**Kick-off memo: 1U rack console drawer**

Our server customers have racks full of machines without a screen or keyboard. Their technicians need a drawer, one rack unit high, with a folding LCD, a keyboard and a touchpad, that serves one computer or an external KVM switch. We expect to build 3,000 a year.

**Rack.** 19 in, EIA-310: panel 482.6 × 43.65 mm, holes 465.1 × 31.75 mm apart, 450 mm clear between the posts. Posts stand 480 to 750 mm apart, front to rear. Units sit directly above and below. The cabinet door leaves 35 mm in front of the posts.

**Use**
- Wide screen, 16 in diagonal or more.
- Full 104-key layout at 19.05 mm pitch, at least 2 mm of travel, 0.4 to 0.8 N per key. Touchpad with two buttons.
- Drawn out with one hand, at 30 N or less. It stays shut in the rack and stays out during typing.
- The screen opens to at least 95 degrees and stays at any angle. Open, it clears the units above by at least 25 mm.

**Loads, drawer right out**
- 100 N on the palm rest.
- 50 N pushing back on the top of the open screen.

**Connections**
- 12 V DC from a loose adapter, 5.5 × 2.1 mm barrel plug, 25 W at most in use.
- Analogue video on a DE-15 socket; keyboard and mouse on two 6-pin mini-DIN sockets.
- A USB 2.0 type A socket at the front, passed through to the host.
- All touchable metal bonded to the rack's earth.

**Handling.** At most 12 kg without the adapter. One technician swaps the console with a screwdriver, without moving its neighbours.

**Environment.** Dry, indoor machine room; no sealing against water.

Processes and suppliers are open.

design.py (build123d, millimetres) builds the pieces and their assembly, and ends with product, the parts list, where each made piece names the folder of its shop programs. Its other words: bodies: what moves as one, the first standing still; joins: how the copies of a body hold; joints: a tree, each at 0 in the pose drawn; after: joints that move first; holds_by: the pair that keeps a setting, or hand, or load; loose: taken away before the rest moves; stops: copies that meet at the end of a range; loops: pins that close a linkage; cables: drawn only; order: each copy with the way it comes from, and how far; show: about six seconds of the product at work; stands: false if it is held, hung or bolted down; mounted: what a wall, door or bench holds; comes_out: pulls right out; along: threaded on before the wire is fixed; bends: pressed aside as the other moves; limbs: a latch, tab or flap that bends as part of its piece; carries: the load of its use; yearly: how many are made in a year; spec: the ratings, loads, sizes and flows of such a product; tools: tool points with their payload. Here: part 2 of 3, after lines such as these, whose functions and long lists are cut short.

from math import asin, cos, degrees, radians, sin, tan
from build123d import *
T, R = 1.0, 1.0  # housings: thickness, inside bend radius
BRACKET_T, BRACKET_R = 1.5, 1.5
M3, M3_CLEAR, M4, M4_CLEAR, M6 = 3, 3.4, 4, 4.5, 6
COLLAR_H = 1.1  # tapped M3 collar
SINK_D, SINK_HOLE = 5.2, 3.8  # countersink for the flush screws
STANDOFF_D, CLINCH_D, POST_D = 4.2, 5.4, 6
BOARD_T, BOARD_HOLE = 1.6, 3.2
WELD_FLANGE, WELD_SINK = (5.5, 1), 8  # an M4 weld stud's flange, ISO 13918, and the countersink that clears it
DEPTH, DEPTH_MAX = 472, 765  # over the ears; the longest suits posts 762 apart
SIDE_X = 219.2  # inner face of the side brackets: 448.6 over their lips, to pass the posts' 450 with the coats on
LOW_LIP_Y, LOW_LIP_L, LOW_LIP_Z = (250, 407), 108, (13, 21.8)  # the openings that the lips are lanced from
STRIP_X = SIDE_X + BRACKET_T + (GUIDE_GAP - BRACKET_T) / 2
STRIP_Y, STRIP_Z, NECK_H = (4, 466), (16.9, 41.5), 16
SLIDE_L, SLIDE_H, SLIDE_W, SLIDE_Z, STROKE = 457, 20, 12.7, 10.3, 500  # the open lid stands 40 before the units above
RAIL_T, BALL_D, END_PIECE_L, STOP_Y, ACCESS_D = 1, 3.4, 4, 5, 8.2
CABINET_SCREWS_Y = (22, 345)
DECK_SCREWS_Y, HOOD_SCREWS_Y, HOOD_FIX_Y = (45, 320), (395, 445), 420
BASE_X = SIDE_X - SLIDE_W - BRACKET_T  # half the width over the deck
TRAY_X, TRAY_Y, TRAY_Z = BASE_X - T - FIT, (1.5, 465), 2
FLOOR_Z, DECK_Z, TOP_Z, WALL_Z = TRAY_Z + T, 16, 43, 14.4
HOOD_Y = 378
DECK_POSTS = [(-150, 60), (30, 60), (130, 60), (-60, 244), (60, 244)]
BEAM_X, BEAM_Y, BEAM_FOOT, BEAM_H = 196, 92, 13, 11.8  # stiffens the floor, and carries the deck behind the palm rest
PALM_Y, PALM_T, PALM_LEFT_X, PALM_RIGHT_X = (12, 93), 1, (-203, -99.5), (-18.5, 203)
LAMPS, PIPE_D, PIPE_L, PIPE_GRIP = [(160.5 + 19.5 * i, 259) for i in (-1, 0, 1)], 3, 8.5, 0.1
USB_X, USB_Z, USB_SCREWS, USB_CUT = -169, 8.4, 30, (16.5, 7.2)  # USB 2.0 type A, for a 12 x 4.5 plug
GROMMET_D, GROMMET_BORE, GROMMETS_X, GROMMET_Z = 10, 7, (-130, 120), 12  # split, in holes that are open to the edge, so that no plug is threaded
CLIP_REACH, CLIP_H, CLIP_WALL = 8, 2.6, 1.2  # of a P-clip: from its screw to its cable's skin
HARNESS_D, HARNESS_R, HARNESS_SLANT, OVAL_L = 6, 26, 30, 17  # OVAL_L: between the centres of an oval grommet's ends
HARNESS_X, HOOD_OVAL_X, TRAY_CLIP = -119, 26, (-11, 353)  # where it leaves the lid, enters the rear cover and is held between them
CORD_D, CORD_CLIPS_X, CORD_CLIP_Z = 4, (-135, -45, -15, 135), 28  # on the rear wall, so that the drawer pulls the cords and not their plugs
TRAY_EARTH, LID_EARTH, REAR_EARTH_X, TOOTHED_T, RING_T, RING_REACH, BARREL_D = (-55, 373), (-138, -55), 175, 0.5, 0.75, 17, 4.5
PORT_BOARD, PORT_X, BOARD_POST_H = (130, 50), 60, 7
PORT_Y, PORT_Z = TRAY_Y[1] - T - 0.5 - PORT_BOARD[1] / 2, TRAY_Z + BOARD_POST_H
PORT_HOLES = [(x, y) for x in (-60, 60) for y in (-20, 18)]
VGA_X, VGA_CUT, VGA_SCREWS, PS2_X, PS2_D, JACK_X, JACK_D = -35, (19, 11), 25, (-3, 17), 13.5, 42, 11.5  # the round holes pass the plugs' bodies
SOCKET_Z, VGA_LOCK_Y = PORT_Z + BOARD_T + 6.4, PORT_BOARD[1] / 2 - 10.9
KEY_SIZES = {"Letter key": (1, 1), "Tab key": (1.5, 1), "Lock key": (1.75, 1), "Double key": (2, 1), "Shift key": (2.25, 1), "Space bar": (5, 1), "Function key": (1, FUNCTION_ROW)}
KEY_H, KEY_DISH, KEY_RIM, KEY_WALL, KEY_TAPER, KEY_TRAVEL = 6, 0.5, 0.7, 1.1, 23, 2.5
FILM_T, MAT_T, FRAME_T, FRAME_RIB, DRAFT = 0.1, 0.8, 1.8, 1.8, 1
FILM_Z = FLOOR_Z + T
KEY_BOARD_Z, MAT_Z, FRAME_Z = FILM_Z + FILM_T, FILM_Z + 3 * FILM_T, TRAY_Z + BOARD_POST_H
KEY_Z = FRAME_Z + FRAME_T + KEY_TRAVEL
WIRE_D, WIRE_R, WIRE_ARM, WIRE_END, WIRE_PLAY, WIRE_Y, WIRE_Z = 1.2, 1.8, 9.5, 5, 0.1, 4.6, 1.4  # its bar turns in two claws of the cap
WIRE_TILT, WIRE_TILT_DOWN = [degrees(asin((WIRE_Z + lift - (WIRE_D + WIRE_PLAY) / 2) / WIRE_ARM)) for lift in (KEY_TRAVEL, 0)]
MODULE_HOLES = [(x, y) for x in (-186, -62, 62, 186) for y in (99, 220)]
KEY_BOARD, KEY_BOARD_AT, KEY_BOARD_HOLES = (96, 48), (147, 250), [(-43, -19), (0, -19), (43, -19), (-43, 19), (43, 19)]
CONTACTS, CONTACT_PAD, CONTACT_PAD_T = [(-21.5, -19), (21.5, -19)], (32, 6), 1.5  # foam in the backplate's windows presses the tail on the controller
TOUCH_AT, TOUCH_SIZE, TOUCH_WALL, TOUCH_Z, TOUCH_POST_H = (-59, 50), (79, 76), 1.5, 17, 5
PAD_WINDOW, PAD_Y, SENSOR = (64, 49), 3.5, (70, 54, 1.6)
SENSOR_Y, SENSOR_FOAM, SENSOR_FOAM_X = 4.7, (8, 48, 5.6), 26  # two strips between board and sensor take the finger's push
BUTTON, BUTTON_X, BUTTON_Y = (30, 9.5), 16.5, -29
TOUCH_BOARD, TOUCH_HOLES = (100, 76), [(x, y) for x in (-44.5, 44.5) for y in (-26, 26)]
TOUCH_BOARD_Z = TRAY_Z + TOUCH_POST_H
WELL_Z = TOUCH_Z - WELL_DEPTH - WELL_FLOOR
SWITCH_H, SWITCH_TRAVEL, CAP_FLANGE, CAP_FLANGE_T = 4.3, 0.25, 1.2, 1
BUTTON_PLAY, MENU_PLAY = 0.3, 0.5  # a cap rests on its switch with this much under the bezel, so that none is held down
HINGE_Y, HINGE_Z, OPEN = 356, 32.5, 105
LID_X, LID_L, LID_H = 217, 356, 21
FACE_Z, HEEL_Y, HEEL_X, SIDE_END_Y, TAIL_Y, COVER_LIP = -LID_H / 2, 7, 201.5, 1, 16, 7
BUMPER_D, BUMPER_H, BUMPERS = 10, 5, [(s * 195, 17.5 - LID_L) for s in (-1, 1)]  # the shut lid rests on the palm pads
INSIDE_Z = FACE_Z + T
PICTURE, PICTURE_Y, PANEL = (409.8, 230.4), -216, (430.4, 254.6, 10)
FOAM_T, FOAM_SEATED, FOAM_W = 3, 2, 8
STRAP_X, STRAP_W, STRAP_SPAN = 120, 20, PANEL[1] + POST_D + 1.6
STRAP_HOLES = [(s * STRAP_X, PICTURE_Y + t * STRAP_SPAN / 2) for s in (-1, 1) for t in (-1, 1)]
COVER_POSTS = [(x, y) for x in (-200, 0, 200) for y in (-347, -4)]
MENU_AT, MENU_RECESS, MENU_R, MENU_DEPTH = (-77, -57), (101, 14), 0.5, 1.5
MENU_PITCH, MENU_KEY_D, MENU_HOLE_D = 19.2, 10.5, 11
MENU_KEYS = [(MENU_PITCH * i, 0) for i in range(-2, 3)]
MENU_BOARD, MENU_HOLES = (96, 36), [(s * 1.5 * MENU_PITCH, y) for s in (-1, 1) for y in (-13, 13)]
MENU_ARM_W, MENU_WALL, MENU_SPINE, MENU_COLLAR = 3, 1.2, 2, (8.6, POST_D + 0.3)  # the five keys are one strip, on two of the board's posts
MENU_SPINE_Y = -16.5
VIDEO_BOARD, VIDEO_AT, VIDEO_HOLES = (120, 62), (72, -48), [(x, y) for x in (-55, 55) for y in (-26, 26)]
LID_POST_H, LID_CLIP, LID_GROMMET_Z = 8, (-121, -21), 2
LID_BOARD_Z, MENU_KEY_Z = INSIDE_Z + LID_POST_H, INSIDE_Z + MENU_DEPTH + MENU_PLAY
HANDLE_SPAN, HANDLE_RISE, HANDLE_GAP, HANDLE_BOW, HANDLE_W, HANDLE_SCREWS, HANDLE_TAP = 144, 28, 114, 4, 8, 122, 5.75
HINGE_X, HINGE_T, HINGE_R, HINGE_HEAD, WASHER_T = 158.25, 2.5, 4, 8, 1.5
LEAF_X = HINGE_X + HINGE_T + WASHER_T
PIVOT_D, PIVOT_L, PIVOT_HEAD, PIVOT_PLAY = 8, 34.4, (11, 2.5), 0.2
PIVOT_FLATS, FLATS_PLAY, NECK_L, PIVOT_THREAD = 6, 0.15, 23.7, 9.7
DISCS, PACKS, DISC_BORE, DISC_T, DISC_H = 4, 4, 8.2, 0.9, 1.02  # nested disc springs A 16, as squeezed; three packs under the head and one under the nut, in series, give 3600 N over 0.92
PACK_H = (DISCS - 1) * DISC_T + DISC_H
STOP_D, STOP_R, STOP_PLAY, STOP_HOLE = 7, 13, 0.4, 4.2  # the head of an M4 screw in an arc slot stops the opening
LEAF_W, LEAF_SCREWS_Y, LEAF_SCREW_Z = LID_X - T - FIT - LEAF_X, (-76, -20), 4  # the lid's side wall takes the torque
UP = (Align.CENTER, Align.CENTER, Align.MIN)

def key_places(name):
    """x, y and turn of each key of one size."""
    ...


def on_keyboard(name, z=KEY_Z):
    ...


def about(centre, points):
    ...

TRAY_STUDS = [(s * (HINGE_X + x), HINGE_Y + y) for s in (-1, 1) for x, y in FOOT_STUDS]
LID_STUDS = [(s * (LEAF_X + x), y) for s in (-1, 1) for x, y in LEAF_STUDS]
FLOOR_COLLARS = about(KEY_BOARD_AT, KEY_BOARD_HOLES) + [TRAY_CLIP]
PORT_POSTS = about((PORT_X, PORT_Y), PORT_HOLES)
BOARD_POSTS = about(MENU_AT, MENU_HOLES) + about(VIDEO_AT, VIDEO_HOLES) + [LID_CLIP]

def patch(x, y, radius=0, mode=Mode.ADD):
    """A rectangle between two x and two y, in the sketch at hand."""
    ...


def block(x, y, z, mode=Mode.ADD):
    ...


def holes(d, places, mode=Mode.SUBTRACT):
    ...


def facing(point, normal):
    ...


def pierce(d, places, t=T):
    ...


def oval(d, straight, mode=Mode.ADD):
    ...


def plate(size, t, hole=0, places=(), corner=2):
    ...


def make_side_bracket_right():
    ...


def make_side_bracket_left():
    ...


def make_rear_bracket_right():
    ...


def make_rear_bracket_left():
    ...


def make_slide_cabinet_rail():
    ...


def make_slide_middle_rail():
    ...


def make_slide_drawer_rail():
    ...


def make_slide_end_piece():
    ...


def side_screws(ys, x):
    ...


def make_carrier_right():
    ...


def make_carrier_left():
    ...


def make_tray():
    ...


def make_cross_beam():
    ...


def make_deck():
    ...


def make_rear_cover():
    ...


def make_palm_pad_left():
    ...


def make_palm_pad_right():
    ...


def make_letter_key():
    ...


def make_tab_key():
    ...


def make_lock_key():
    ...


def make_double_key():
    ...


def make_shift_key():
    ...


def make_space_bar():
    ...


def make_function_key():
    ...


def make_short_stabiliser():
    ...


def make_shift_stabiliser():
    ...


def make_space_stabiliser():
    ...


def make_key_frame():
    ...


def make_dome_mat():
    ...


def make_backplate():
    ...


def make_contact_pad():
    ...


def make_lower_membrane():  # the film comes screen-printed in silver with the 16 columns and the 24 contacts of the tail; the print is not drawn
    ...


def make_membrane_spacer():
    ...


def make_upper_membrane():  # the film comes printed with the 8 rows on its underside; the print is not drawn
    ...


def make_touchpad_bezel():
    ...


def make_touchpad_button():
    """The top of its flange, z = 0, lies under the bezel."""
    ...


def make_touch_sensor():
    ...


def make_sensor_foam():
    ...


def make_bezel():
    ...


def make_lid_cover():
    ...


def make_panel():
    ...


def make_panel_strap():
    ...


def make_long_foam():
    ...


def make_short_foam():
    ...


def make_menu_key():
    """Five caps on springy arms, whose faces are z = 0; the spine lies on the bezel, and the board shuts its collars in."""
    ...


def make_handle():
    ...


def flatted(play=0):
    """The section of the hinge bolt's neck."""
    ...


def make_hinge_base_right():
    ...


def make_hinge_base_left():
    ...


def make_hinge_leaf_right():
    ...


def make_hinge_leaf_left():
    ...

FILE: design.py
def make_hinge_bolt():
    """Its flats turn the friction washers with the leaf."""
    with BuildPart() as bolt:
        with BuildSketch():
            add(flatted())
        extrude(amount=-NECK_L)
        with BuildSketch():
            Circle(M6 / 2)
        extrude(amount=-PIVOT_L)
        Cylinder(PIVOT_HEAD[0] / 2, PIVOT_HEAD[1], align=UP)
        chamfer([bolt.edges().sort_by(Axis.Z)[i] for i in (0, -1)], 0.5)
    return bolt.part


def make_friction_washer():
    with BuildPart() as washer:
        with BuildSketch():
            Circle(HINGE_HEAD)
            add(flatted(FLATS_PLAY), mode=Mode.SUBTRACT)
        extrude(amount=WASHER_T)
    return washer.part

# Bare boards
def make_port_board():
    return plate(PORT_BOARD, BOARD_T, BOARD_HOLE, PORT_HOLES + [(VGA_X + s * VGA_SCREWS / 2, VGA_LOCK_Y) for s in (-1, 1)])


def make_keyboard_controller():
    return plate(KEY_BOARD, BOARD_T, BOARD_HOLE, KEY_BOARD_HOLES)


def make_touchpad_board():
    return plate(TOUCH_BOARD, BOARD_T, BOARD_HOLE, TOUCH_HOLES)


def make_menu_board():
    return plate(MENU_BOARD, BOARD_T, BOARD_HOLE, MENU_HOLES)


def make_video_board():
    return plate(VIDEO_BOARD, BOARD_T, BOARD_HOLE, VIDEO_HOLES)


# Bought parts
def turned(*profile):
    with BuildPart() as part:
        with BuildSketch(Plane.XZ):
            Polygon(*profile, align=None)
        revolve(axis=Axis.Z)
    return part.part


def tube(d, bore, h):
    return turned((bore / 2, 0), (d / 2, 0), (d / 2, h), (bore / 2, h))


def screw(d, length, head, top):
    """head: its outline from the shank to the axis."""
    with BuildPart() as part:
        add(turned((0, -length), (0.39 * d, -length), (d / 2, 0.12 * d - length), *head, (0, top)))
        with BuildSketch(Plane.XY.offset(top)):
            Rectangle(d, d / 4)
            Rectangle(d / 4, d)
        extrude(amount=-0.4 * d, taper=10, mode=Mode.SUBTRACT)
    return part.part


def make_pan_screw(length):
    return screw(M3, length, [(M3 / 2, 0), (2.8, 0), (2.8, 1.1), (2.4, 1.9), (1.6, 2.4)], 2.4)


def make_flush_screw():
    depth = (SINK_D - SINK_HOLE) / 2
    return screw(M3, 6, [(M3 / 2, -depth), (SINK_HOLE / 2, -depth), (SINK_D / 2, 0)], 0)


def make_button_screw(d, length):
    with BuildPart() as part:
        add(turned((0, -length), (0.39 * d, -length), (d / 2, 0.12 * d - length), (d / 2, 0), (0.95 * d, 0), (0.95 * d, 0.08 * d), (0.75 * d, 0.35 * d), (0.39 * d, 0.55 * d), (0, 0.55 * d)))
        with BuildSketch(Plane.XY.offset(0.55 * d)):
            RegularPolygon(0.36 * d, 6)
        extrude(amount=-0.33 * d, mode=Mode.SUBTRACT)
    return part.part


def make_cap_screw(d, length):
    with BuildPart() as part:
        add(turned((0, -length), (0.39 * d, -length), (d / 2, 0.12 * d - length), (d / 2, 0), (STOP_D / 2, 0), (STOP_D / 2, 0.9 * d), (0.45 * STOP_D, d), (0, d)))
        with BuildSketch(Plane.XY.offset(d)):
            RegularPolygon(0.43 * d, 6)
        extrude(amount=-d / 2, mode=Mode.SUBTRACT)
    return part.part


def make_lock_nut(d, flats, h, crown):
    with BuildPart() as nut:
        with BuildSketch():
            RegularPolygon(flats / 2, 6, major_radius=False)
            Circle(d / 2, mode=Mode.SUBTRACT)
        extrude(amount=h)
        add(turned((d / 2, h), (0.47 * flats, h), (0.4 * flats, h + crown), (d / 2, h + crown)))
    return nut.part


def make_clinch_nut():
    return turned((M4 / 2, -0.9), (CLINCH_D / 2, -0.9), (CLINCH_D / 2, 0), (3.95, 0), (3.95, 2), (M4 / 2, 2))


def make_stud(d, length):
    return turned((0, 0), (d / 2, 0), (d / 2, length - 0.12 * d), (0.39 * d, length), (0, length))


def make_weld_stud():
    with BuildPart() as stud:
        add(make_stud(M4, 10))
        Cylinder(WELD_FLANGE[0] / 2, WELD_FLANGE[1], align=UP)
    return stud.part


def make_weld_post(h):
    return turned((0, 0), (POST_D / 2, 0), (POST_D / 2, h), (M3 / 2, h), (M3 / 2, h - 6), (0, h - 6))


def make_disc_spring():
    return turned((HINGE_HEAD, 0), (HINGE_HEAD, DISC_T), (DISC_BORE / 2, DISC_H), (DISC_BORE / 2, DISC_H - DISC_T))


def make_light_pipe():
    ribs = (PIPE_D + PIPE_GRIP) / 2
    return turned((0, -PIPE_L), (1.4, -PIPE_L), (1.4, -2 * T), (ribs, -T), (ribs, 0), (1.7, 0), (1.5, 0.4), (0, 0.5))


def make_grommet(straight=0):
    with BuildPart() as grommet:
        for d, z, h in ((GROMMET_D + 4, -T - 1.5, 1.5), (GROMMET_D, -T, T), (GROMMET_D + 4, 0, 1.5)):
            with BuildSketch(Plane.XY.offset(z)):
                oval(d, straight)
                oval(GROMMET_BORE, straight, Mode.SUBTRACT)
            extrude(amount=h)
    return grommet.part


def make_cable_clip(d):
    """The screw is on the z axis; the loop lies toward -x."""
    loop = -CLIP_REACH - d / 2, d / 2 + CLIP_WALL
    with BuildPart() as clip:
        with BuildSketch(Plane.XZ):
            patch((loop[0], 5), (0, CLIP_H))
            holes(d + 2 * CLIP_WALL, [loop], Mode.ADD)
            holes(d, [loop])
        extrude(amount=5, both=True)
        pierce(4.4, [(0, 0, 0)], CLIP_H)
    return clip.part


def make_ring_terminal():
    """Its barrel points to -x."""
    with BuildPart() as terminal:
        with BuildSketch():
            Circle(4)
            patch((-8, 0), (-1.75, 1.75))
            Circle(4.3 / 2, mode=Mode.SUBTRACT)
        extrude(amount=RING_T)
        with BuildSketch(Plane.YZ.offset(-7)), Locations((0, BARREL_D / 2)):
            Circle(BARREL_D / 2)
        extrude(amount=7 - RING_REACH)
    return terminal.part


def make_bumper():
    return turned((0, 0), (BUMPER_D / 2, 0), (0.39 * BUMPER_D, BUMPER_H), (0, BUMPER_H))


def make_usb_socket(height=10, mouth=((-6.25, 6.25), (-2.55, 2.55)), tongue=((-5.5, 5.5), (0.3, 2.1))):
    """Its mouth lies on y = 0 and looks toward -y."""
    with BuildPart() as socket:
        with BuildSketch(Plane.XZ):
            SlotOverall(USB_SCREWS + 9, 9)
            holes(M3, [(-USB_SCREWS / 2, 0), (USB_SCREWS / 2, 0)])
        extrude(amount=-6)
        block((-10, 10), (0, 26), (-height / 2, height / 2))
        block(mouth[0], (0, 9), mouth[1], Mode.SUBTRACT)
        block(tongue[0], (0.5, 9), tongue[1])
    return socket.part


def make_host_socket():  # type B
    return make_usb_socket(14, ((-4.25, 4.25), (-3.9, 3.9)), ((-2.8, 2.8), (-1.6, 1.6)))


def make_dust_plug():
    """In the socket's coordinates; its nose wedges under the tongue."""
    with BuildPart() as plug:
        block((-8, 8), (-T, 0), (-3.4, 2.7))
        block((-5, 5), (-T / 2, 0), (1.5, 2.7), Mode.SUBTRACT)  # a nail hooks behind the lip
        block((-6.3, 6.3), (0, 6), (-2.6, 0.35))
    return plug.part


def make_switch_body():
    with BuildPart() as body:
        Box(6, 6, 3.5, align=UP)
        with GridLocations(0, 4.5, 1, 2):
            Box(9, 0.7, 0.3, align=UP)
        pierce(3.7, [(0, 0, 3.5)], 1.3)
    return body.part


def make_switch_button():
    return turned((0, 2.7), (1.75, 2.7), (1.75, SWITCH_H), (0, SWITCH_H))


# Places
CORD_CLIPS = [Plane((x, TRAY_Y[1], CORD_CLIP_Z), x_dir=(0, 0, 1), z_dir=(0, 1, 0)).location for x in CORD_CLIPS_X]

TRAY_COLLARS = (side_screws((*DECK_SCREWS_Y, *HOOD_SCREWS_Y, HOOD_FIX_Y), TRAY_X - T) + [Pos(*at, FLOOR_Z) for at in FLOOR_COLLARS]
                + [facing((x, TRAY_Y[1] - T, CORD_CLIP_Z), (0, -1, 0)) for x in CORD_CLIPS_X])
TRAY_SINKS = [facing((*at, TRAY_Z), (0, 0, -1)) for at in DECK_POSTS] + [facing((USB_X + s * USB_SCREWS / 2, TRAY_Y[1], SOCKET_Z), (0, 1, 0)) for s in (-1, 1)]
DECK_SINKS = [facing((USB_X + s * USB_SCREWS / 2, 0, USB_Z), (0, -1, 0)) for s in (-1, 1)]
COVER_SINKS = [Pos(*at, LID_H / 2) for at in COVER_POSTS]
HOOD_SINKS = [facing((s * BASE_X, HOOD_FIX_Y, SLIDE_Z), (s, 0, 0)) for s in (-1, 1)]
*HOOD_GROMMETS, HOOD_OVAL = [Pos(x, HOOD_Y, GROMMET_Z) * Rot(90, 0, 0) for x in (*GROMMETS_X, HOOD_OVAL_X)]
LID_OVAL = Pos(HARNESS_X - 2, HEEL_Y, LID_GROMMET_Z) * Rot(-90, 0, 0)  # the bonding lead lies beside the harness
LEAF_SINKS = [facing((s * LID_X, y, LEAF_SCREW_Z), (s, 0, 0)) for s in (-1, 1) for y in LEAF_SCREWS_Y]
HANDLE_HOLES = [facing((s * HANDLE_SCREWS / 2, T - LID_L, 0), (0, 1, 0)) for s in (-1, 1)]

AXIS = Pos(0, HINGE_Y, HINGE_Z)
LID = AXIS * Rot(-OPEN, 0, 0)
FLIP = Rot(0, 180, 0)
PORT_PLACE, KEY_PLACE, TOUCH_PLACE = Pos(PORT_X, PORT_Y, PORT_Z), Pos(*KEY_BOARD_AT, KEY_BOARD_Z), Pos(*TOUCH_AT, TOUCH_BOARD_Z)
MENU_PLACE, VIDEO_PLACE = LID * Pos(*MENU_AT, LID_BOARD_Z + BOARD_T) * FLIP, LID * Pos(*VIDEO_AT, LID_BOARD_Z)
MENU_STRIP = LID * Pos(*MENU_AT, MENU_KEY_Z) * FLIP
EARTHS = [Pos(*TRAY_EARTH, FLOOR_Z), LID * Pos(*LID_EARTH, INSIDE_Z + WELD_FLANGE[1]) * Rot(0, 0, -90), facing((REAR_EARTH_X, TRAY_Y[1], SOCKET_Z), (0, 1, 0))]
RINGS = [at * Pos(0, 0, TOOTHED_T) for at in EARTHS[:2]]
SLIDES = [Pos(s * SIDE_X, 0, SLIDE_Z) * Rot(0, -s * 90, 0) for s in (-1, 1)]
TOUCH_SWITCHES = [Pos(*at, TOUCH_BOARD_Z + BOARD_T) for at in about(TOUCH_AT, [(-BUTTON_X, BUTTON_Y), (BUTTON_X, BUTTON_Y)])]
MENU_SWITCHES = [LID * Pos(*at, LID_BOARD_Z) * FLIP for at in about(MENU_AT, MENU_KEYS)]


def on_hinges(x, inward=True, y=0):
    """On both hinges, x from the middle, with z along the axis."""
    return [LID * Pos(s * x, y, 0) * Rot(0, (-s if inward else s) * 90, 0) for s in (-1, 1)]


def on_keys(*names):
    """Where the stabilisers of these keys lie."""
    return [place * Pos(0, WIRE_Y, WIRE_Z) * Rot(WIRE_TILT, 0, 0) for name in names for place in on_keyboard(name)]


def copies(part, places):
    return [place * part for place in places]


def on_base(points, z):
    return [Pos(*at, z) for at in points]


def on_lid(points, z):
    return [LID * Pos(*at, z) for at in points]


if __name__ == "__main__":
    pan_screw, flush_screw = make_pan_screw(6), make_flush_screw()
    turn_x = LEAF_X + HINGE_T + 2 * PACK_H  # packs in series face each other by turns
    packs = [on_hinges(HINGE_X - WASHER_T), on_hinges(LEAF_X + HINGE_T, inward=False), on_hinges(turn_x), on_hinges(turn_x, inward=False)]
    discs = [at * Pos(0, 0, i * DISC_T) for pack in packs for i in range(DISCS) for at in pack]
    seat_x = HINGE_X - WASHER_T - PACK_H
    strap_z, foam_z = INSIDE_Z + FOAM_SEATED + PANEL[2], INSIDE_Z
    assembly = Compound(children=[
        Pos(-SIDE_X, 0, 0) * make_side_bracket_left(),  # Side bracket left-1
        Pos(SIDE_X, 0, 0) * make_side_bracket_right(),  # Side bracket right-1
        Pos(-STRIP_X, 0, 0) * make_rear_bracket_left(),  # Rear bracket left-1
        Pos(STRIP_X, 0, 0) * make_rear_bracket_right(),  # Rear bracket right-1
        *copies(make_clinch_nut(), [slide * Pos(0, y, -BRACKET_T) * FLIP for slide in SLIDES for y in CABINET_SCREWS_Y] + [EARTHS[2] * Pos(0, 0, -T) * FLIP]),  # Clinch nut
        *copies(make_slide_cabinet_rail(), SLIDES),  # Slide cabinet rail
        *copies(make_slide_middle_rail(), SLIDES),  # Slide middle rail
        *copies(make_slide_end_piece(), SLIDES),  # Slide end piece
        *copies(make_slide_drawer_rail(), SLIDES),  # Slide drawer rail
        *copies(make_button_screw(M4, 5), [slide * Pos(0, y, RAIL_T) for slide in SLIDES for y in CABINET_SCREWS_Y]),  # Bracket screw
        *copies(make_button_screw(M3, 6), [slide * Pos(0, y, SLIDE_W - RAIL_T) * FLIP for slide in SLIDES for y in DECK_SCREWS_Y + HOOD_SCREWS_Y]),  # Rail screw
        Pos(-BASE_X, 0, 0) * make_carrier_left(),  # Carrier left-1
        Pos(BASE_X, 0, 0) * make_carrier_right(),  # Carrier right-1
        make_tray(),  # Tray-1
        Pos(0, BEAM_Y, FLOOR_Z) * make_cross_beam(),  # Cross beam-1
        make_deck(),  # Deck-1
        make_rear_cover(),  # Rear cover-1
        *copies(tube(STANDOFF_D, M3, BOARD_POST_H), on_base(PORT_POSTS, TRAY_Z)),  # Port standoff
        *copies(tube(CLINCH_D, M3, BOARD_POST_H), on_base(MODULE_HOLES, TRAY_Z)),  # Frame standoff
        *copies(tube(STANDOFF_D, M3, TOUCH_POST_H), on_base(about(TOUCH_AT, TOUCH_HOLES), TRAY_Z)),  # Touchpad standoff
        *copies(make_weld_post(DECK_Z - T - FLOOR_Z), [at * FLIP for at in on_base(DECK_POSTS, DECK_Z - T)]),  # Deck post
        *copies(make_stud(M4, 10), on_base(TRAY_STUDS, TRAY_Z)),  # Floor stud
        *copies(flush_screw, TRAY_SINKS + DECK_SINKS + [LID * at for at in COVER_SINKS + LEAF_SINKS] + HOOD_SINKS),  # Flush screw
        Pos(sum(PALM_LEFT_X) / 2, sum(PALM_Y) / 2, DECK_Z) * make_palm_pad_left(),  # Palm pad left-1
        Pos(sum(PALM_RIGHT_X) / 2, sum(PALM_Y) / 2, DECK_Z) * make_palm_pad_right(),  # Palm pad right-1
        *copies(make_light_pipe(), on_base(LAMPS, DECK_Z)),  # Light pipe
        Pos(USB_X, T, USB_Z) * make_usb_socket(),  # USB socket-1
        Pos(USB_X, TRAY_Y[1] - T, SOCKET_Z) * Rot(0, 0, 180) * make_host_socket(),  # Host socket-1
        Pos(USB_X, T, USB_Z) * make_dust_plug(),  # Dust plug-1
        PORT_PLACE * make_port_board(),  # Port board-1
        *copies(pan_screw, on_base(PORT_POSTS, PORT_Z + BOARD_T)),  # Port board screw
        *copies(make_grommet(), HOOD_GROMMETS),  # Grommet
        *copies(make_grommet(OVAL_L), [HOOD_OVAL, LID * LID_OVAL]),  # Oval grommet
        *copies(make_cable_clip(HARNESS_D), [Pos(*TRAY_CLIP, FLOOR_Z) * Rot(0, 0, -90), LID * Pos(*LID_CLIP, LID_BOARD_Z)]),  # Cable clip
        *copies(make_cable_clip(CORD_D), CORD_CLIPS),  # Cord clip
        *copies(pan_screw, [at * Pos(0, 0, CLIP_H) for at in CORD_CLIPS]),  # Cord clip screw
        EARTHS[0] * Pos(0, 0, -T) * make_stud(M4, 8),  # Earth stud-1
        EARTHS[2] * Pos(0, 0, TOOTHED_T) * screw(M4, 8, [(M4 / 2, 0), (4, 0), (4, 1.4), (3.4, 2.5), (2.3, 3.1)], 3.1),  # Earth screw-1
        *copies(tube(8, 4.3, TOOTHED_T), EARTHS),  # Toothed washer
        *copies(make_ring_terminal(), RINGS),  # Ring terminal
        *copies(make_lock_nut(M4, 7, 3.2, 1.8), [at * Pos(0, 0, RING_T) for at in RINGS]),  # Earth nut
        Pos(0, 0, FLOOR_Z) * make_backplate(),  # Backplate-1
        *copies(make_contact_pad(), on_base(about(KEY_BOARD_AT, CONTACTS), FLOOR_Z)),  # Contact pad
        Pos(0, 0, FILM_Z) * make_lower_membrane(),  # Lower membrane-1
        Pos(0, 0, FILM_Z + FILM_T) * make_membrane_spacer(),  # Membrane spacer-1
        Pos(0, 0, FILM_Z + 2 * FILM_T) * make_upper_membrane(),  # Upper membrane-1
        Pos(0, 0, MAT_Z) * make_dome_mat(),  # Dome mat-1
        Pos(0, 0, FRAME_Z) * make_key_frame(),  # Key frame-1
        *copies(pan_screw, on_base(MODULE_HOLES, FRAME_Z + FRAME_T)),  # Key frame screw
        *copies(make_letter_key(), on_keyboard("Letter key")),  # Letter key
        *copies(make_tab_key(), on_keyboard("Tab key")),  # Tab key
        *copies(make_lock_key(), on_keyboard("Lock key")),  # Lock key
        *copies(make_double_key(), on_keyboard("Double key")),  # Double key
        *copies(make_shift_key(), on_keyboard("Shift key")),  # Shift key
        *copies(make_space_bar(), on_keyboard("Space bar")),  # Space bar
        *copies(make_function_key(), on_keyboard("Function key")),  # Function key
        *copies(make_short_stabiliser(), on_keys("Tab key", "Lock key")),  # Short stabiliser
        *copies(make_shift_stabiliser(), on_keys("Double key", "Shift key")),  # Shift stabiliser
        *copies(make_space_stabiliser(), on_keys("Space bar")),  # Space stabiliser
        KEY_PLACE * make_keyboard_controller(),  # Keyboard controller-1
        *copies(make_pan_screw(4), on_base(FLOOR_COLLARS[:-1], KEY_BOARD_Z + BOARD_T) + on_base([TRAY_CLIP], FLOOR_Z + CLIP_H)),  # Floor screw
        TOUCH_PLACE * make_touchpad_board(),  # Touchpad board-1
        Pos(*TOUCH_AT, 0) * make_touchpad_bezel(),  # Touchpad bezel-1
        Pos(*TOUCH_AT, WELL_Z - SENSOR[2]) * Pos(0, SENSOR_Y) * make_touch_sensor(),  # Touch sensor-1
        *copies(make_sensor_foam(), [TOUCH_PLACE * Pos(s * SENSOR_FOAM_X, SENSOR_Y, BOARD_T) for s in (-1, 1)]),  # Sensor foam
        *copies(make_touchpad_button(), [Pos(at.position.X, at.position.Y, WELL_Z - BUTTON_PLAY) for at in TOUCH_SWITCHES]),  # Touchpad button
        *copies(pan_screw, on_base(about(TOUCH_AT, TOUCH_HOLES), TOUCH_BOARD_Z + BOARD_T + TOUCH_WALL)),  # Touchpad screw
        *copies(make_switch_body(), TOUCH_SWITCHES + MENU_SWITCHES),  # Switch body
        *copies(make_switch_button(), TOUCH_SWITCHES + MENU_SWITCHES),  # Switch button
        AXIS * Pos(-HINGE_X, 0, 0) * make_hinge_base_left(),  # Hinge base left-1
        AXIS * Pos(HINGE_X, 0, 0) * make_hinge_base_right(),  # Hinge base right-1
        LID * Pos(-LEAF_X, 0, 0) * make_hinge_leaf_left(),  # Hinge leaf left-1
        LID * Pos(LEAF_X, 0, 0) * make_hinge_leaf_right(),  # Hinge leaf right-1
        *copies(make_hinge_bolt(), on_hinges(turn_x + PACK_H, inward=False)),  # Hinge bolt
        *copies(make_friction_washer(), on_hinges(LEAF_X) + on_hinges(HINGE_X) + on_hinges(seat_x)),  # Friction washer
        *copies(make_disc_spring(), discs),  # Disc spring
        *copies(tube(12, 6.4, 1.6), on_hinges(seat_x - WASHER_T)),  # Nut washer
        *copies(make_lock_nut(M6, 10, 5.2, 1.8), on_hinges(seat_x - WASHER_T - 1.6)),  # Hinge nut
        *copies(make_cap_screw(M4, 10), on_hinges(LEAF_X, y=STOP_R)),  # Stop screw
        *copies(make_lock_nut(M4, 7, 4, 2), on_hinges(LEAF_X + HINGE_T, inward=False, y=STOP_R)),  # Stop nut
        *copies(make_lock_nut(M4, 7, 3.2, 1.8), on_base(TRAY_STUDS, FLOOR_Z + HINGE_T) + on_lid(LID_STUDS, INSIDE_Z + HINGE_T)),  # Stud nut
        LID * make_bezel(),  # Bezel-1
        LID * make_lid_cover(),  # Lid cover-1
        *copies(make_bumper(), [at * FLIP for at in on_lid(BUMPERS, FACE_Z)]),  # Bumper
        *copies(make_weld_stud(), on_lid(LID_STUDS + [LID_EARTH], INSIDE_Z)),  # Weld stud
        *copies(make_weld_post(LID_POST_H), on_lid(BOARD_POSTS, INSIDE_Z)),  # Board post
        *copies(make_weld_post(strap_z - INSIDE_Z), on_lid(STRAP_HOLES, INSIDE_Z)),  # Strap post
        *copies(make_weld_post(LID_H - 2 * T), on_lid(COVER_POSTS, INSIDE_Z)),  # Cover post
        LID * Pos(0, -LID_L, 0) * Rot(0, 0, 180) * make_handle(),  # Handle-1
        *copies(pan_screw, [LID * at for at in HANDLE_HOLES]),  # Handle screw
        *copies(make_long_foam(), on_lid([(0, PICTURE_Y + s * (PANEL[1] - FOAM_W - 2) / 2) for s in (-1, 1)], foam_z)),  # Long foam
        *copies(make_short_foam(), on_lid([(s * (PANEL[0] - FOAM_W - 2) / 2, PICTURE_Y) for s in (-1, 1)], foam_z)),  # Short foam
        LID * Pos(0, PICTURE_Y, INSIDE_Z + FOAM_SEATED) * make_panel(),  # LCD panel-1
        *copies(make_panel_strap(), on_lid([(-STRAP_X, PICTURE_Y), (STRAP_X, PICTURE_Y)], strap_z)),  # Panel strap
        *copies(pan_screw, on_lid(STRAP_HOLES, strap_z + T)),  # Strap screw
        MENU_STRIP * make_menu_key(),  # Menu key-1
        MENU_PLACE * make_menu_board(),  # Menu board-1
        VIDEO_PLACE * make_video_board(),  # Video board-1
        *copies(pan_screw, on_lid(BOARD_POSTS[:-1], LID_BOARD_Z + BOARD_T) + on_lid([LID_CLIP], LID_BOARD_Z + CLIP_H)),  # Lid board screw
    ])


# What the pieces are, and how they go together
def named(piece, first, last=None):
    return [f"{piece}-{i}" for i in range(first, (last or first) + 1)]


def made(name, material, finish, **more):
    return {name: {"folder": name.lower().replace(" ", "_"), "material": material, "finish": finish, **more}}


def bought(name, what, finish="zinc steel", **more):
    return {name: {"bought": what, "finish": finish, **more}}


def thread(male, d, start, end):
    return {"male": male, "d": d, "pitch": {3: 0.5, 4: 0.7, 6: 1}[d], "from": start, "to": end}


def weld_post(name, h):
    return bought(name, f"weld standoff M3 x {h}, blind", BLACK, material="steel", threads=[thread(False, M3, [0, 0, h], [0, 0, h - 6])])


def planned(places, depth, rise=0):
    return [thread(False, M3, list((at * Pos(0, 0, rise)).position), list((at * Pos(0, 0, -depth)).position)) for at in places]

def point(place, *at):
    return list((place * Pos(*at)).position)


def put(copies, way, travel=20):
    return {"put": copies, "from": list(way), "travel": travel}


BLACK, GREY, KEY_GREY, STEEL = "#232323 paint", "#48484a paint", "#4c4c4e plastic", "steel DC01"
SLIDE_UNIT = "ball-bearing drawer slide 20 x 457, over-travel to 500, hold-in detent and lock-out, 25 kg"
MEMBRANES = ("Lower membrane", "Membrane spacer", "Upper membrane")
SWITCH_UNIT = "tactile switch 6 x 6 x 4.3, surface mount, 1.6 N"
SIDES = {"left": -1, "right": 1}
STABILISERS = {"Short stabiliser": ("Tab key", "Lock key"), "Shift stabiliser": ("Double key", "Shift key"), "Space stabiliser": ("Space bar",)}
PIECES = {}

for entry in [
    *[made(f"{name} {hand}", STEEL, BLACK) for name in ("Side bracket", "Rear bracket", "Carrier") for hand in SIDES],
    *[made(f"Hinge base {hand}", "steel C45", "nickel") for hand in SIDES], made("Friction washer", "spring steel", "steel"),
    *[made(f"Hinge leaf {hand}", "steel C45", "nickel", threads=planned([facing((s * LEAF_W, y, LEAF_SCREW_Z), (s, 0, 0)) for y in LEAF_SCREWS_Y], HINGE_T)) for hand, s in SIDES.items()],
    made("Tray", STEEL, BLACK, threads=planned(TRAY_COLLARS, T, COLLAR_H)), made("Deck", STEEL, GREY),
    *[made(name, STEEL, BLACK) for name in ("Cross beam", "Rear cover", "Bezel", "Lid cover")],
    *[made(name, "galvanised steel DX51D", "zinc steel") for name in ("Backplate", "Panel strap")],
    *[made(name, "ABS", KEY_GREY) for name in (*KEY_SIZES, "Touchpad bezel", "Touchpad button")],
    *[made(name, "stainless steel 304", "steel") for name in STABILISERS],
    made("Key frame", "acetal (POM)", "black plastic"), made("Menu key", "ABS V0", "#3c3c3e plastic"), made("Dome mat", "silicone", "grey rubber"),
    *[made(name, "PET", "clear", flexible=True) for name in MEMBRANES],
    *[made(name, "rubber EPDM", "#343432 rubber") for name in ("Palm pad left", "Palm pad right")],
    *[made(name, "foam", "black foam") for name in ("Long foam", "Short foam", "Contact pad", "Sensor foam")],
    *[made(name, "FR4", "green plastic") for name in ("Port board", "Keyboard controller", "Touchpad board", "Menu board", "Video board")],
    made("Handle", "zinc", "chrome", threads=planned([facing((s * HANDLE_SCREWS / 2, 0, 0), (0, -1, 0)) for s in (-1, 1)], HANDLE_TAP)),
    made("Hinge bolt", "bolt steel 23MnB4", "zinc steel", threads=[thread(True, M6, [0, 0, -PIVOT_L], [0, 0, PIVOT_THREAD - PIVOT_L])]),
    *[bought(f"Slide {name} rail", SLIDE_UNIT, material="zinc steel", grams=grams) for name, grams in (("cabinet", 100), ("middle", 150), ("drawer", 90))],
    bought("Slide end piece", SLIDE_UNIT, "white plastic", material="pom", grams=0.4),
    bought("LCD panel", "LCD panel 18.5 in, 1366 x 768, LVDS, LED backlight with its driver, 5 V 3 W and 12 V 10 W", "#e8eee8 plastic", material="glass in a steel frame", grams=1300),
    bought("Touch sensor", "capacitive touchpad module, PS/2, 5 V 0.03 W", KEY_GREY, material="FR4", grams=12),
    *[bought(name, f"USB 2.0 {kind} panel socket on a lead, screws 30 apart", "black plastic", material="pvc", grams=12,
             threads=[thread(False, M3, [s * USB_SCREWS / 2, 0, 0], [s * USB_SCREWS / 2, 6, 0]) for s in (-1, 1)]) for name, kind in (("USB socket", "A"), ("Host socket", "B"))],
    bought("Dust plug", "USB type A dust plug, flush, with nail lip", "#3c3c3e rubber", material="silicone", grams=0.3),
    bought("Switch body", SWITCH_UNIT, "black plastic", material="pa6", grams=0.25), bought("Switch button", SWITCH_UNIT, "grey plastic", material="pom", grams=0.03),
    bought("Light pipe", "press-fit light pipe 3 x 8.5, ribbed", "clear", material="PC", grams=0.1),
    bought("Grommet", "split rubber grommet for a 10 mm hole, 10 x 7, 1 mm panel", "black rubber", material="rubber", grams=0.6, flexible=True),
    bought("Oval grommet", "split oval rubber grommet for a 27 x 10 slot, 1 mm panel", "black rubber", material="rubber", grams=1.2, flexible=True),
    bought("Cable clip", "nylon P-clip 6 mm, 10 wide", "black plastic", material="pa6", grams=0.65),
    bought("Cord clip", "nylon P-clip 4 mm, 10 wide", "black plastic", material="pa6", grams=0.55),
    bought("Bumper", "self-adhesive rubber foot 10 x 5", "#232323 rubber", material="polyurethane rubber", grams=0.31),
    bought("Ring terminal", "crimp ring terminal M4, 0.5-1.5 mm2", "tin", material="copper", grams=0.6),
    bought("Toothed washer", "toothed lock washer DIN 6798 A 4.3", material="spring steel", grams=0.15),
    bought("Earth stud", "STUD M4x8"), bought("Earth nut", "ISO10511 M4"), bought("Earth screw", "ISO7045 M4x8"),
    bought("Disc spring", "disc spring DIN 2093 A, 16 x 8.2 x 0.9, 1010 N", "blackened steel", material="spring steel 51CrV4", grams=1),
    bought("Flush screw", "undercut countersunk screw M3 x 6, head 5.2, cross recess, locking patch", "blackened steel", material="steel", threads=[thread(True, M3, [0, 0, -0.7], [0, 0, -6])]),
    bought("Weld stud", "weld stud M4 x 10, ISO 13918 PT", "steel", material="steel", threads=[thread(True, M4, [0, 0, 2], [0, 0, 10])]),
    weld_post("Board post", LID_POST_H), weld_post("Strap post", FOAM_SEATED + PANEL[2]), weld_post("Cover post", int(LID_H - 2 * T)),
    *[bought(f"{name} screw", "ISO7045 M3x6") for name in ("Port board", "Key frame", "Touchpad", "Handle", "Strap", "Lid board", "Cord clip")],  # those of handle and rails go in with thread lock
    bought("Floor screw", "ISO7045 M3x4"), bought("Rail screw", "ISO7380 M3x6"), bought("Bracket screw", "ISO7380 M4x5"),
    bought("Clinch nut", "CLINCH M4", "blackened steel"), bought("Floor stud", "STUD M4x10"), bought("Stud nut", "ISO10511 M4"),
    bought("Frame standoff", "clinch standoff M3 x 7, body 5.4", material="steel", threads=[thread(False, M3, [0, 0, BOARD_POST_H], [0, 0, 0])]),
    bought("Port standoff", "STANDOFF M3x7"), bought("Touchpad standoff", "STANDOFF M3x5"), weld_post("Deck post", int(DECK_Z - T - FLOOR_Z)),
    bought("Nut washer", "ISO7089 M6"), bought("Hinge nut", "ISO7040 M6"),
    bought("Stop screw", "ISO4762 M4x10", "blackened steel"),  # class 12.9, tightened to 4 N m
    bought("Stop nut", "lock nut ISO 7040 M4, class 10", "blackened steel", material="steel", threads=[thread(False, M4, [0, 0, 0], [0, 0, 4])]),
]:
    PIECES |= entry

KEY_COPIES = [copy for name in KEY_SIZES for copy in named(name, 1, len(key_places(name)))]
WORKED_KEYS = {f"{name}-1": key_places(name)[0][:2] for name in KEY_SIZES}
RESTING_KEYS = [copy for copy in KEY_COPIES if copy not in WORKED_KEYS]
WIRES = {key: (f"{wire}-{i}", at) for wire, names in STABILISERS.items() for i, (key, at) in
         enumerate(zip([copy for name in names for copy in named(name, 1, len(key_places(name)))], on_keys(*names)), 1)}
WORKED_WIRES = {key: WIRES[key] for key in WORKED_KEYS if key in WIRES}
TOUCH_CAPS = list(zip(named("Touchpad button", 1, 2), named("Switch button", 1, 2), TOUCH_SWITCHES))
MENU_CAPS = list(zip(named("menu key", 1, 5), named("Switch button", 3, 7), MENU_KEYS))
MENU_ROOT = MENU_SPINE_Y + MENU_SPINE
MENU_SWING = degrees(SWITCH_TRAVEL / -MENU_ROOT)
ABOVE, BELOW, AHEAD, BEHIND, LEFT, RIGHT = (0, 0, 1), (0, 0, -1), (0, -1, 0), (0, 1, 0), (-1, 0, 0), (1, 0, 0)
LOOP_REACH, LOOP_Z, PANEL_EDGE = CLIP_REACH + HARNESS_D / 2, CLIP_WALL + HARNESS_D / 2, PICTURE_Y + PANEL[1] / 2
CLIP_Y, LID_CLIP_X, SLANT = TRAY_CLIP[1] + LOOP_REACH, LID_CLIP[0] - LOOP_REACH, (cos(radians(HARNESS_SLANT)), sin(radians(HARNESS_SLANT)), 0)
LID_BACK = (0, cos(radians(OPEN - 90)), -sin(radians(OPEN - 90)))
LID_DOWN = (0, LID_BACK[2], -LID_BACK[1])
LID_UP, LID_FRONT = [tuple(-v for v in way) for way in (LID_DOWN, LID_BACK)]
LID_POSTS = named("Weld stud", 1, 5) + named("Board post", 1, 9) + named("Strap post", 1, 4) + named("Cover post", 1, 6)
FLOOR_INSERTS = named("Port standoff", 1, 4) + named("Frame standoff", 1, 8) + named("Touchpad standoff", 1, 4) + named("Floor stud", 1, 8) + ["Earth stud-1"]
FILMS = [f"{name}-1" for name in MEMBRANES]
FOAMS = named("Long foam", 1, 2) + named("Short foam", 1, 2)


def hinge_steps(hand, i):
    inside, outside = (-SIDES[hand], 0, 0), (SIDES[hand], 0, 0)
    turned_pack = range(2 * DISCS, 3 * DISCS)  # it is numbered from its outer end, and goes on from its inner one
    discs = [f"Disc spring-{i + 2 * k}" for k in (*range(2 * DISCS), *reversed(turned_pack), *range(3 * DISCS, PACKS * DISCS))]
    stack = [f"Friction washer-{i}", f"Hinge base {hand}-1", f"Friction washer-{i + 2}", *discs[:DISCS], f"Friction washer-{i + 4}", f"Nut washer-{i}", f"Hinge nut-{i}"]
    return {"group": f"{hand} hinge", "steps": [{"put": [f"Hinge leaf {hand}-1"]}, put([f"Stop screw-{i}"], inside),
                                                *[put([copy], outside, 40) for copy in (f"Stop nut-{i}", *discs[DISCS:], f"Hinge bolt-{i}")], *[put([copy], inside, 40) for copy in stack]]}


def earth_steps(i, way):
    return [put([f"{name}-{i}"], way, 12) for name in ("Toothed washer", "Ring terminal", "Earth nut")]


def wire_steps():
    turns = {round(at.orientation.Z) for _, at in WIRES.values()}
    return [{"put": [wire for wire, at in WIRES.values() if round(at.orientation.Z) == turn], "path": [point(Rot(0, 0, turn), 0, 2, 0), [0, 0, 20]]} for turn in sorted(turns)]


def rail_steps(hand, i):
    inside, outside = (-SIDES[hand], 0, 0), (SIDES[hand], 0, 0)
    return {"group": f"{hand} rail", "steps": [
        {"put": [f"Side bracket {hand}-1"]}, put(named("Clinch nut", 2 * i - 1, 2 * i), outside),
        put([f"Slide {part}-{i}" for part in ("cabinet rail", "middle rail", "end piece", "drawer rail")], inside), put(named("Bracket screw", 2 * i - 1, 2 * i), inside)]}


def hanging_steps(hand, i):
    """The slide is drawn right out to reach the drawer's screws."""
    outside = (SIDES[hand], 0, 0)
    fixed = [f"Side bracket {hand}-1", f"Slide cabinet rail-{i}", *named("Clinch nut", 2 * i - 1, 2 * i), *named("Bracket screw", 2 * i - 1, 2 * i)]
    drawn_out = {copy: [0, STROKE, 0] for copy in fixed} | {f"Slide {part}-{i}": [0, STROKE / 2, 0] for part in ("middle rail", "end piece")}
    return [put([f"Carrier {hand}-1"], outside), rail_steps(hand, i), put([f"@{hand} rail"], outside), put(named("Rail screw", 4 * i - 3, 4 * i), outside) | {"aside": drawn_out}]


def lead(d, *through, finish="black rubber"):
    return {"d": d, "finish": finish, "through": list(through)}


def plug(body, board, at, way=1):
    """A lead's end at a side-entry header, heading out of its mouth (1) or into it (-1)."""
    place = board * Pos(*at[:2], BOARD_T + 1) * Rot(0, 0, at[2])
    return [body, point(place, 0, -2, 0), point(Rot(place.orientation), 0, -way, 0)]


def in_base(x, y, z, way):
    return ["drawer", [x, y, z], list(way)]


def in_lid(x, y, z, way):
    return ["lid", point(LID, x, y, z), point(Rot(-OPEN, 0, 0), *way)]


product = {
    "name": "1U rack LCD console drawer", "yearly": 3000, "pieces": PIECES,
    "bodies": {
        "rack": ["Side bracket left-1", "Side bracket right-1", *named("Clinch nut", 1, 4), *named("Bracket screw", 1, 4), *named("Slide cabinet rail", 1, 2)],
        **{f"rear bracket {hand}": [f"Rear bracket {hand}-1"] for hand in SIDES},
        **{f"middle rail {hand}": [f"Slide middle rail-{i}", f"Slide end piece-{i}"] for i, hand in enumerate(SIDES, 1)},
        "drawer": ["Tray-1", "Cross beam-1", "Deck-1", "Rear cover-1", "Carrier left-1", "Carrier right-1", *named("Slide drawer rail", 1, 2), *named("Rail screw", 1, 8), *FLOOR_INSERTS,
                   *named("Deck post", 1, 5), *named("Flush screw", 1, 9), "Palm pad left-1", "Palm pad right-1", *named("Light pipe", 1, 3), "USB socket-1", "Host socket-1",
                   "Port board-1", *named("Port board screw", 1, 4), *named("Grommet", 1, 2), "Oval grommet-1", "Cable clip-1", "Backplate-1", *named("Contact pad", 1, 2), *FILMS,
                   "Dome mat-1", "Key frame-1", *named("Key frame screw", 1, 8), "Keyboard controller-1", *named("Floor screw", 1, 6), "Touchpad board-1", "Touchpad bezel-1",
                   "Touch sensor-1", *named("Touchpad screw", 1, 4), *named("Switch body", 1, 2), "Hinge base left-1", "Hinge base right-1", *named("Stud nut", 1, 8), *RESTING_KEYS,
                   *[wire for key, (wire, _) in WIRES.items() if key in RESTING_KEYS], *named("Sensor foam", 1, 2), *named("Flush screw", 20, 21), *named("Cord clip", 1, 4),
                   *named("Cord clip screw", 1, 4), "Clinch nut-5", "Earth screw-1", "Ring terminal-1", "Earth nut-1", "Toothed washer-1", "Toothed washer-3"],
        "lid": ["Bezel-1", "Lid cover-1", *LID_POSTS, *named("Flush screw", 10, 19), "Handle-1", *named("Handle screw", 1, 2), *FOAMS, "LCD panel-1", *named("Panel strap", 1, 2),
                *named("Strap screw", 1, 4), "Menu board-1", "Video board-1", *named("Lid board screw", 1, 9), *named("Switch body", 3, 7), "Oval grommet-2", "Cable clip-2",
                "Hinge leaf left-1", "Hinge leaf right-1", *named("Hinge bolt", 1, 2), *named("Friction washer", 1, 6), *named("Disc spring", 1, 2 * PACKS * DISCS), *named("Nut washer", 1, 2),
                *named("Hinge nut", 1, 2), *named("Stop screw", 1, 2), *named("Stop nut", 1, 2), *named("Stud nut", 9, 12),
                "Menu key-1", *named("Switch button", 3, 7), *named("Bumper", 1, 2), "Toothed washer-2", "Ring terminal-2", "Earth nut-2"],
        "dust plug": ["Dust plug-1"],
        **{cap.lower(): [cap, button] for cap, button, _ in TOUCH_CAPS},  # a cap only lies on its switch, and is free to lift by its play
        **{copy.lower(): [copy] for copy in (*WORKED_KEYS, *[wire for wire, _ in WORKED_WIRES.values()])},
    },
    "joins": [
        *[[copy, f"Side bracket {hand}-1", "press"] for hand, i in (("left", 1), ("right", 3)) for copy in named("Clinch nut", i, i + 1)],
        *[[copy, "Tray-1", "press"] for copy in (*FLOOR_INSERTS, "Clinch nut-5")], ["Cross beam-1", "Tray-1", "weld"],  # spot welds, 30 apart
        *[[copy, "Deck-1", "press"] for copy in named("Light pipe", 1, 3)], *[[copy, "Deck-1", "weld"] for copy in named("Deck post", 1, 5)],
        *[[copy, "Bezel-1", "weld"] for copy in LID_POSTS],  # all posts are stud-welded, so that the faces stay unmarked
        *[[copy, "Bezel-1", "glue"] for copy in FOAMS + named("Bumper", 1, 2)],
        *[[f"Palm pad {hand}-1", "Deck-1", "glue"] for hand in SIDES],
        ["Touch sensor-1", "Touchpad bezel-1", "glue"], *[[copy, "Touchpad board-1", "glue"] for copy in named("Sensor foam", 1, 2)],
        *[[copy, "Key frame-1", "snap"] for copy in KEY_COPIES], *[[key, wire, "snap"] for key, (wire, _) in WIRES.items()],
        *[[copy, "Rear cover-1", "snap"] for copy in ("Grommet-1", "Grommet-2", "Oval grommet-1")], ["Oval grommet-2", "Bezel-1", "snap"],
        *[[copy, "Tray-1", "glue"] for copy in named("Contact pad", 1, 2)], *[[film, FILMS[1], "glue"] for film in FILMS[::2]],
        *[[copy, "Touchpad board-1", "solder"] for copy in named("Switch body", 1, 2)], *[[copy, "Menu board-1", "solder"] for copy in named("Switch body", 3, 7)],
    ],
    "joints": [
        # the rack's screws through the ears keep the depth
        *[{"name": f"depth {hand}", "type": "slide", "on": "rack", "moves": f"rear bracket {hand}", "at": [s * STRIP_X, LOW_LIP_Y[1], sum(STRIP_Z) / 2], "axis": BEHIND,
           "range": [0, DEPTH_MAX - DEPTH], "comes_out": True} for hand, s in SIDES.items()],
        *[{"name": f"middle rail {hand}", "type": "slide", "on": "rack", "moves": f"middle rail {hand}", "at": [s * (SIDE_X - 3), SLIDE_L / 2, SLIDE_Z], "axis": AHEAD,
           "range": [0, STROKE / 2], "after": {"middle rail right": STROKE / 2} if hand == "left" else {}} for hand, s in SIDES.items()],
        {"name": "drawer", "type": "slide", "on": "middle rail right", "moves": "drawer", "at": [SIDE_X - 9, SLIDE_L / 2, SLIDE_Z], "axis": AHEAD, "range": [0, STROKE / 2],
         "holds_by": ["Slide drawer rail-2", "Slide middle rail-2"]},  # both slides hold it at the ends of its stroke only, by detent and lock-out
        {"name": "lid", "type": "hinge", "on": "drawer", "moves": "lid", "at": [0, HINGE_Y, HINGE_Z], "axis": [1, 0, 0], "range": [0, OPEN], "holds_by": ["Friction washer-2", "Hinge base right-1"]},
        {"name": "dust plug", "type": "slide", "on": "drawer", "moves": "dust plug", "at": [USB_X, T, USB_Z], "axis": AHEAD, "range": [0, 10], "loose": True},
        *[{"name": cap.lower(), "type": "slide", "on": "drawer", "moves": cap.lower(), "at": point(at, 0, 0, SWITCH_H), "axis": BELOW, "range": [0, SWITCH_TRAVEL]} for cap, _, at in TOUCH_CAPS],
        *[{"name": copy.lower(), "type": "slide", "on": "drawer", "moves": copy.lower(), "at": [*at, KEY_Z], "axis": BELOW, "range": [0, KEY_TRAVEL]} for copy, at in WORKED_KEYS.items()],
        *[{"name": wire.lower(), "type": "hinge", "on": key.lower(), "moves": wire.lower(), "at": point(at, 0, 0, 0), "axis": RIGHT, "range": [WIRE_TILT_DOWN - WIRE_TILT, 0]}
          for key, (wire, at) in WORKED_WIRES.items()],
    ],
    "loops": [{"between": ["drawer", wire.lower()], "type": "slot", "along": BEHIND, "at": point(at, 0, -WIRE_ARM, 0), "axis": RIGHT} for wire, at in WORKED_WIRES.values()],
    "limbs": [{"name": limb, "of": "Menu key-1", "box": [[-x - MENU_KEY_D / 2, MENU_ROOT, -3], [-x + MENU_KEY_D / 2, MENU_KEY_D, 3]], "at": point(MENU_STRIP, -x, MENU_ROOT, -MENU_WALL / 2),
               "axis": RIGHT, "range": [0, MENU_SWING], "with": [button]} for limb, button, (x, _) in MENU_CAPS],
    "bends": [["Dome mat-1", copy] for copy in WORKED_KEYS],  # the dome collapses, and returns the key
    "stops": [{"joint": "lid", "at": 0, "between": ["Stop screw-2", "Hinge base right-1"]}, {"joint": "lid", "at": OPEN, "between": ["Bumper-2", "Palm pad right-1"]}]
    + [{"joint": joint, "at": at, "between": [f"Slide {a}-{i}", f"Slide {b}-{i}"]} for joint, i in (("middle rail left", 1), ("middle rail right", 2))
       for at, a, b in ((0, "end piece", "cabinet rail"), (STROKE / 2, "middle rail", "cabinet rail"))]
    + [{"joint": "drawer", "at": at, "between": ["Slide drawer rail-2", "Slide middle rail-2"]} for at in (0, STROKE / 2)],
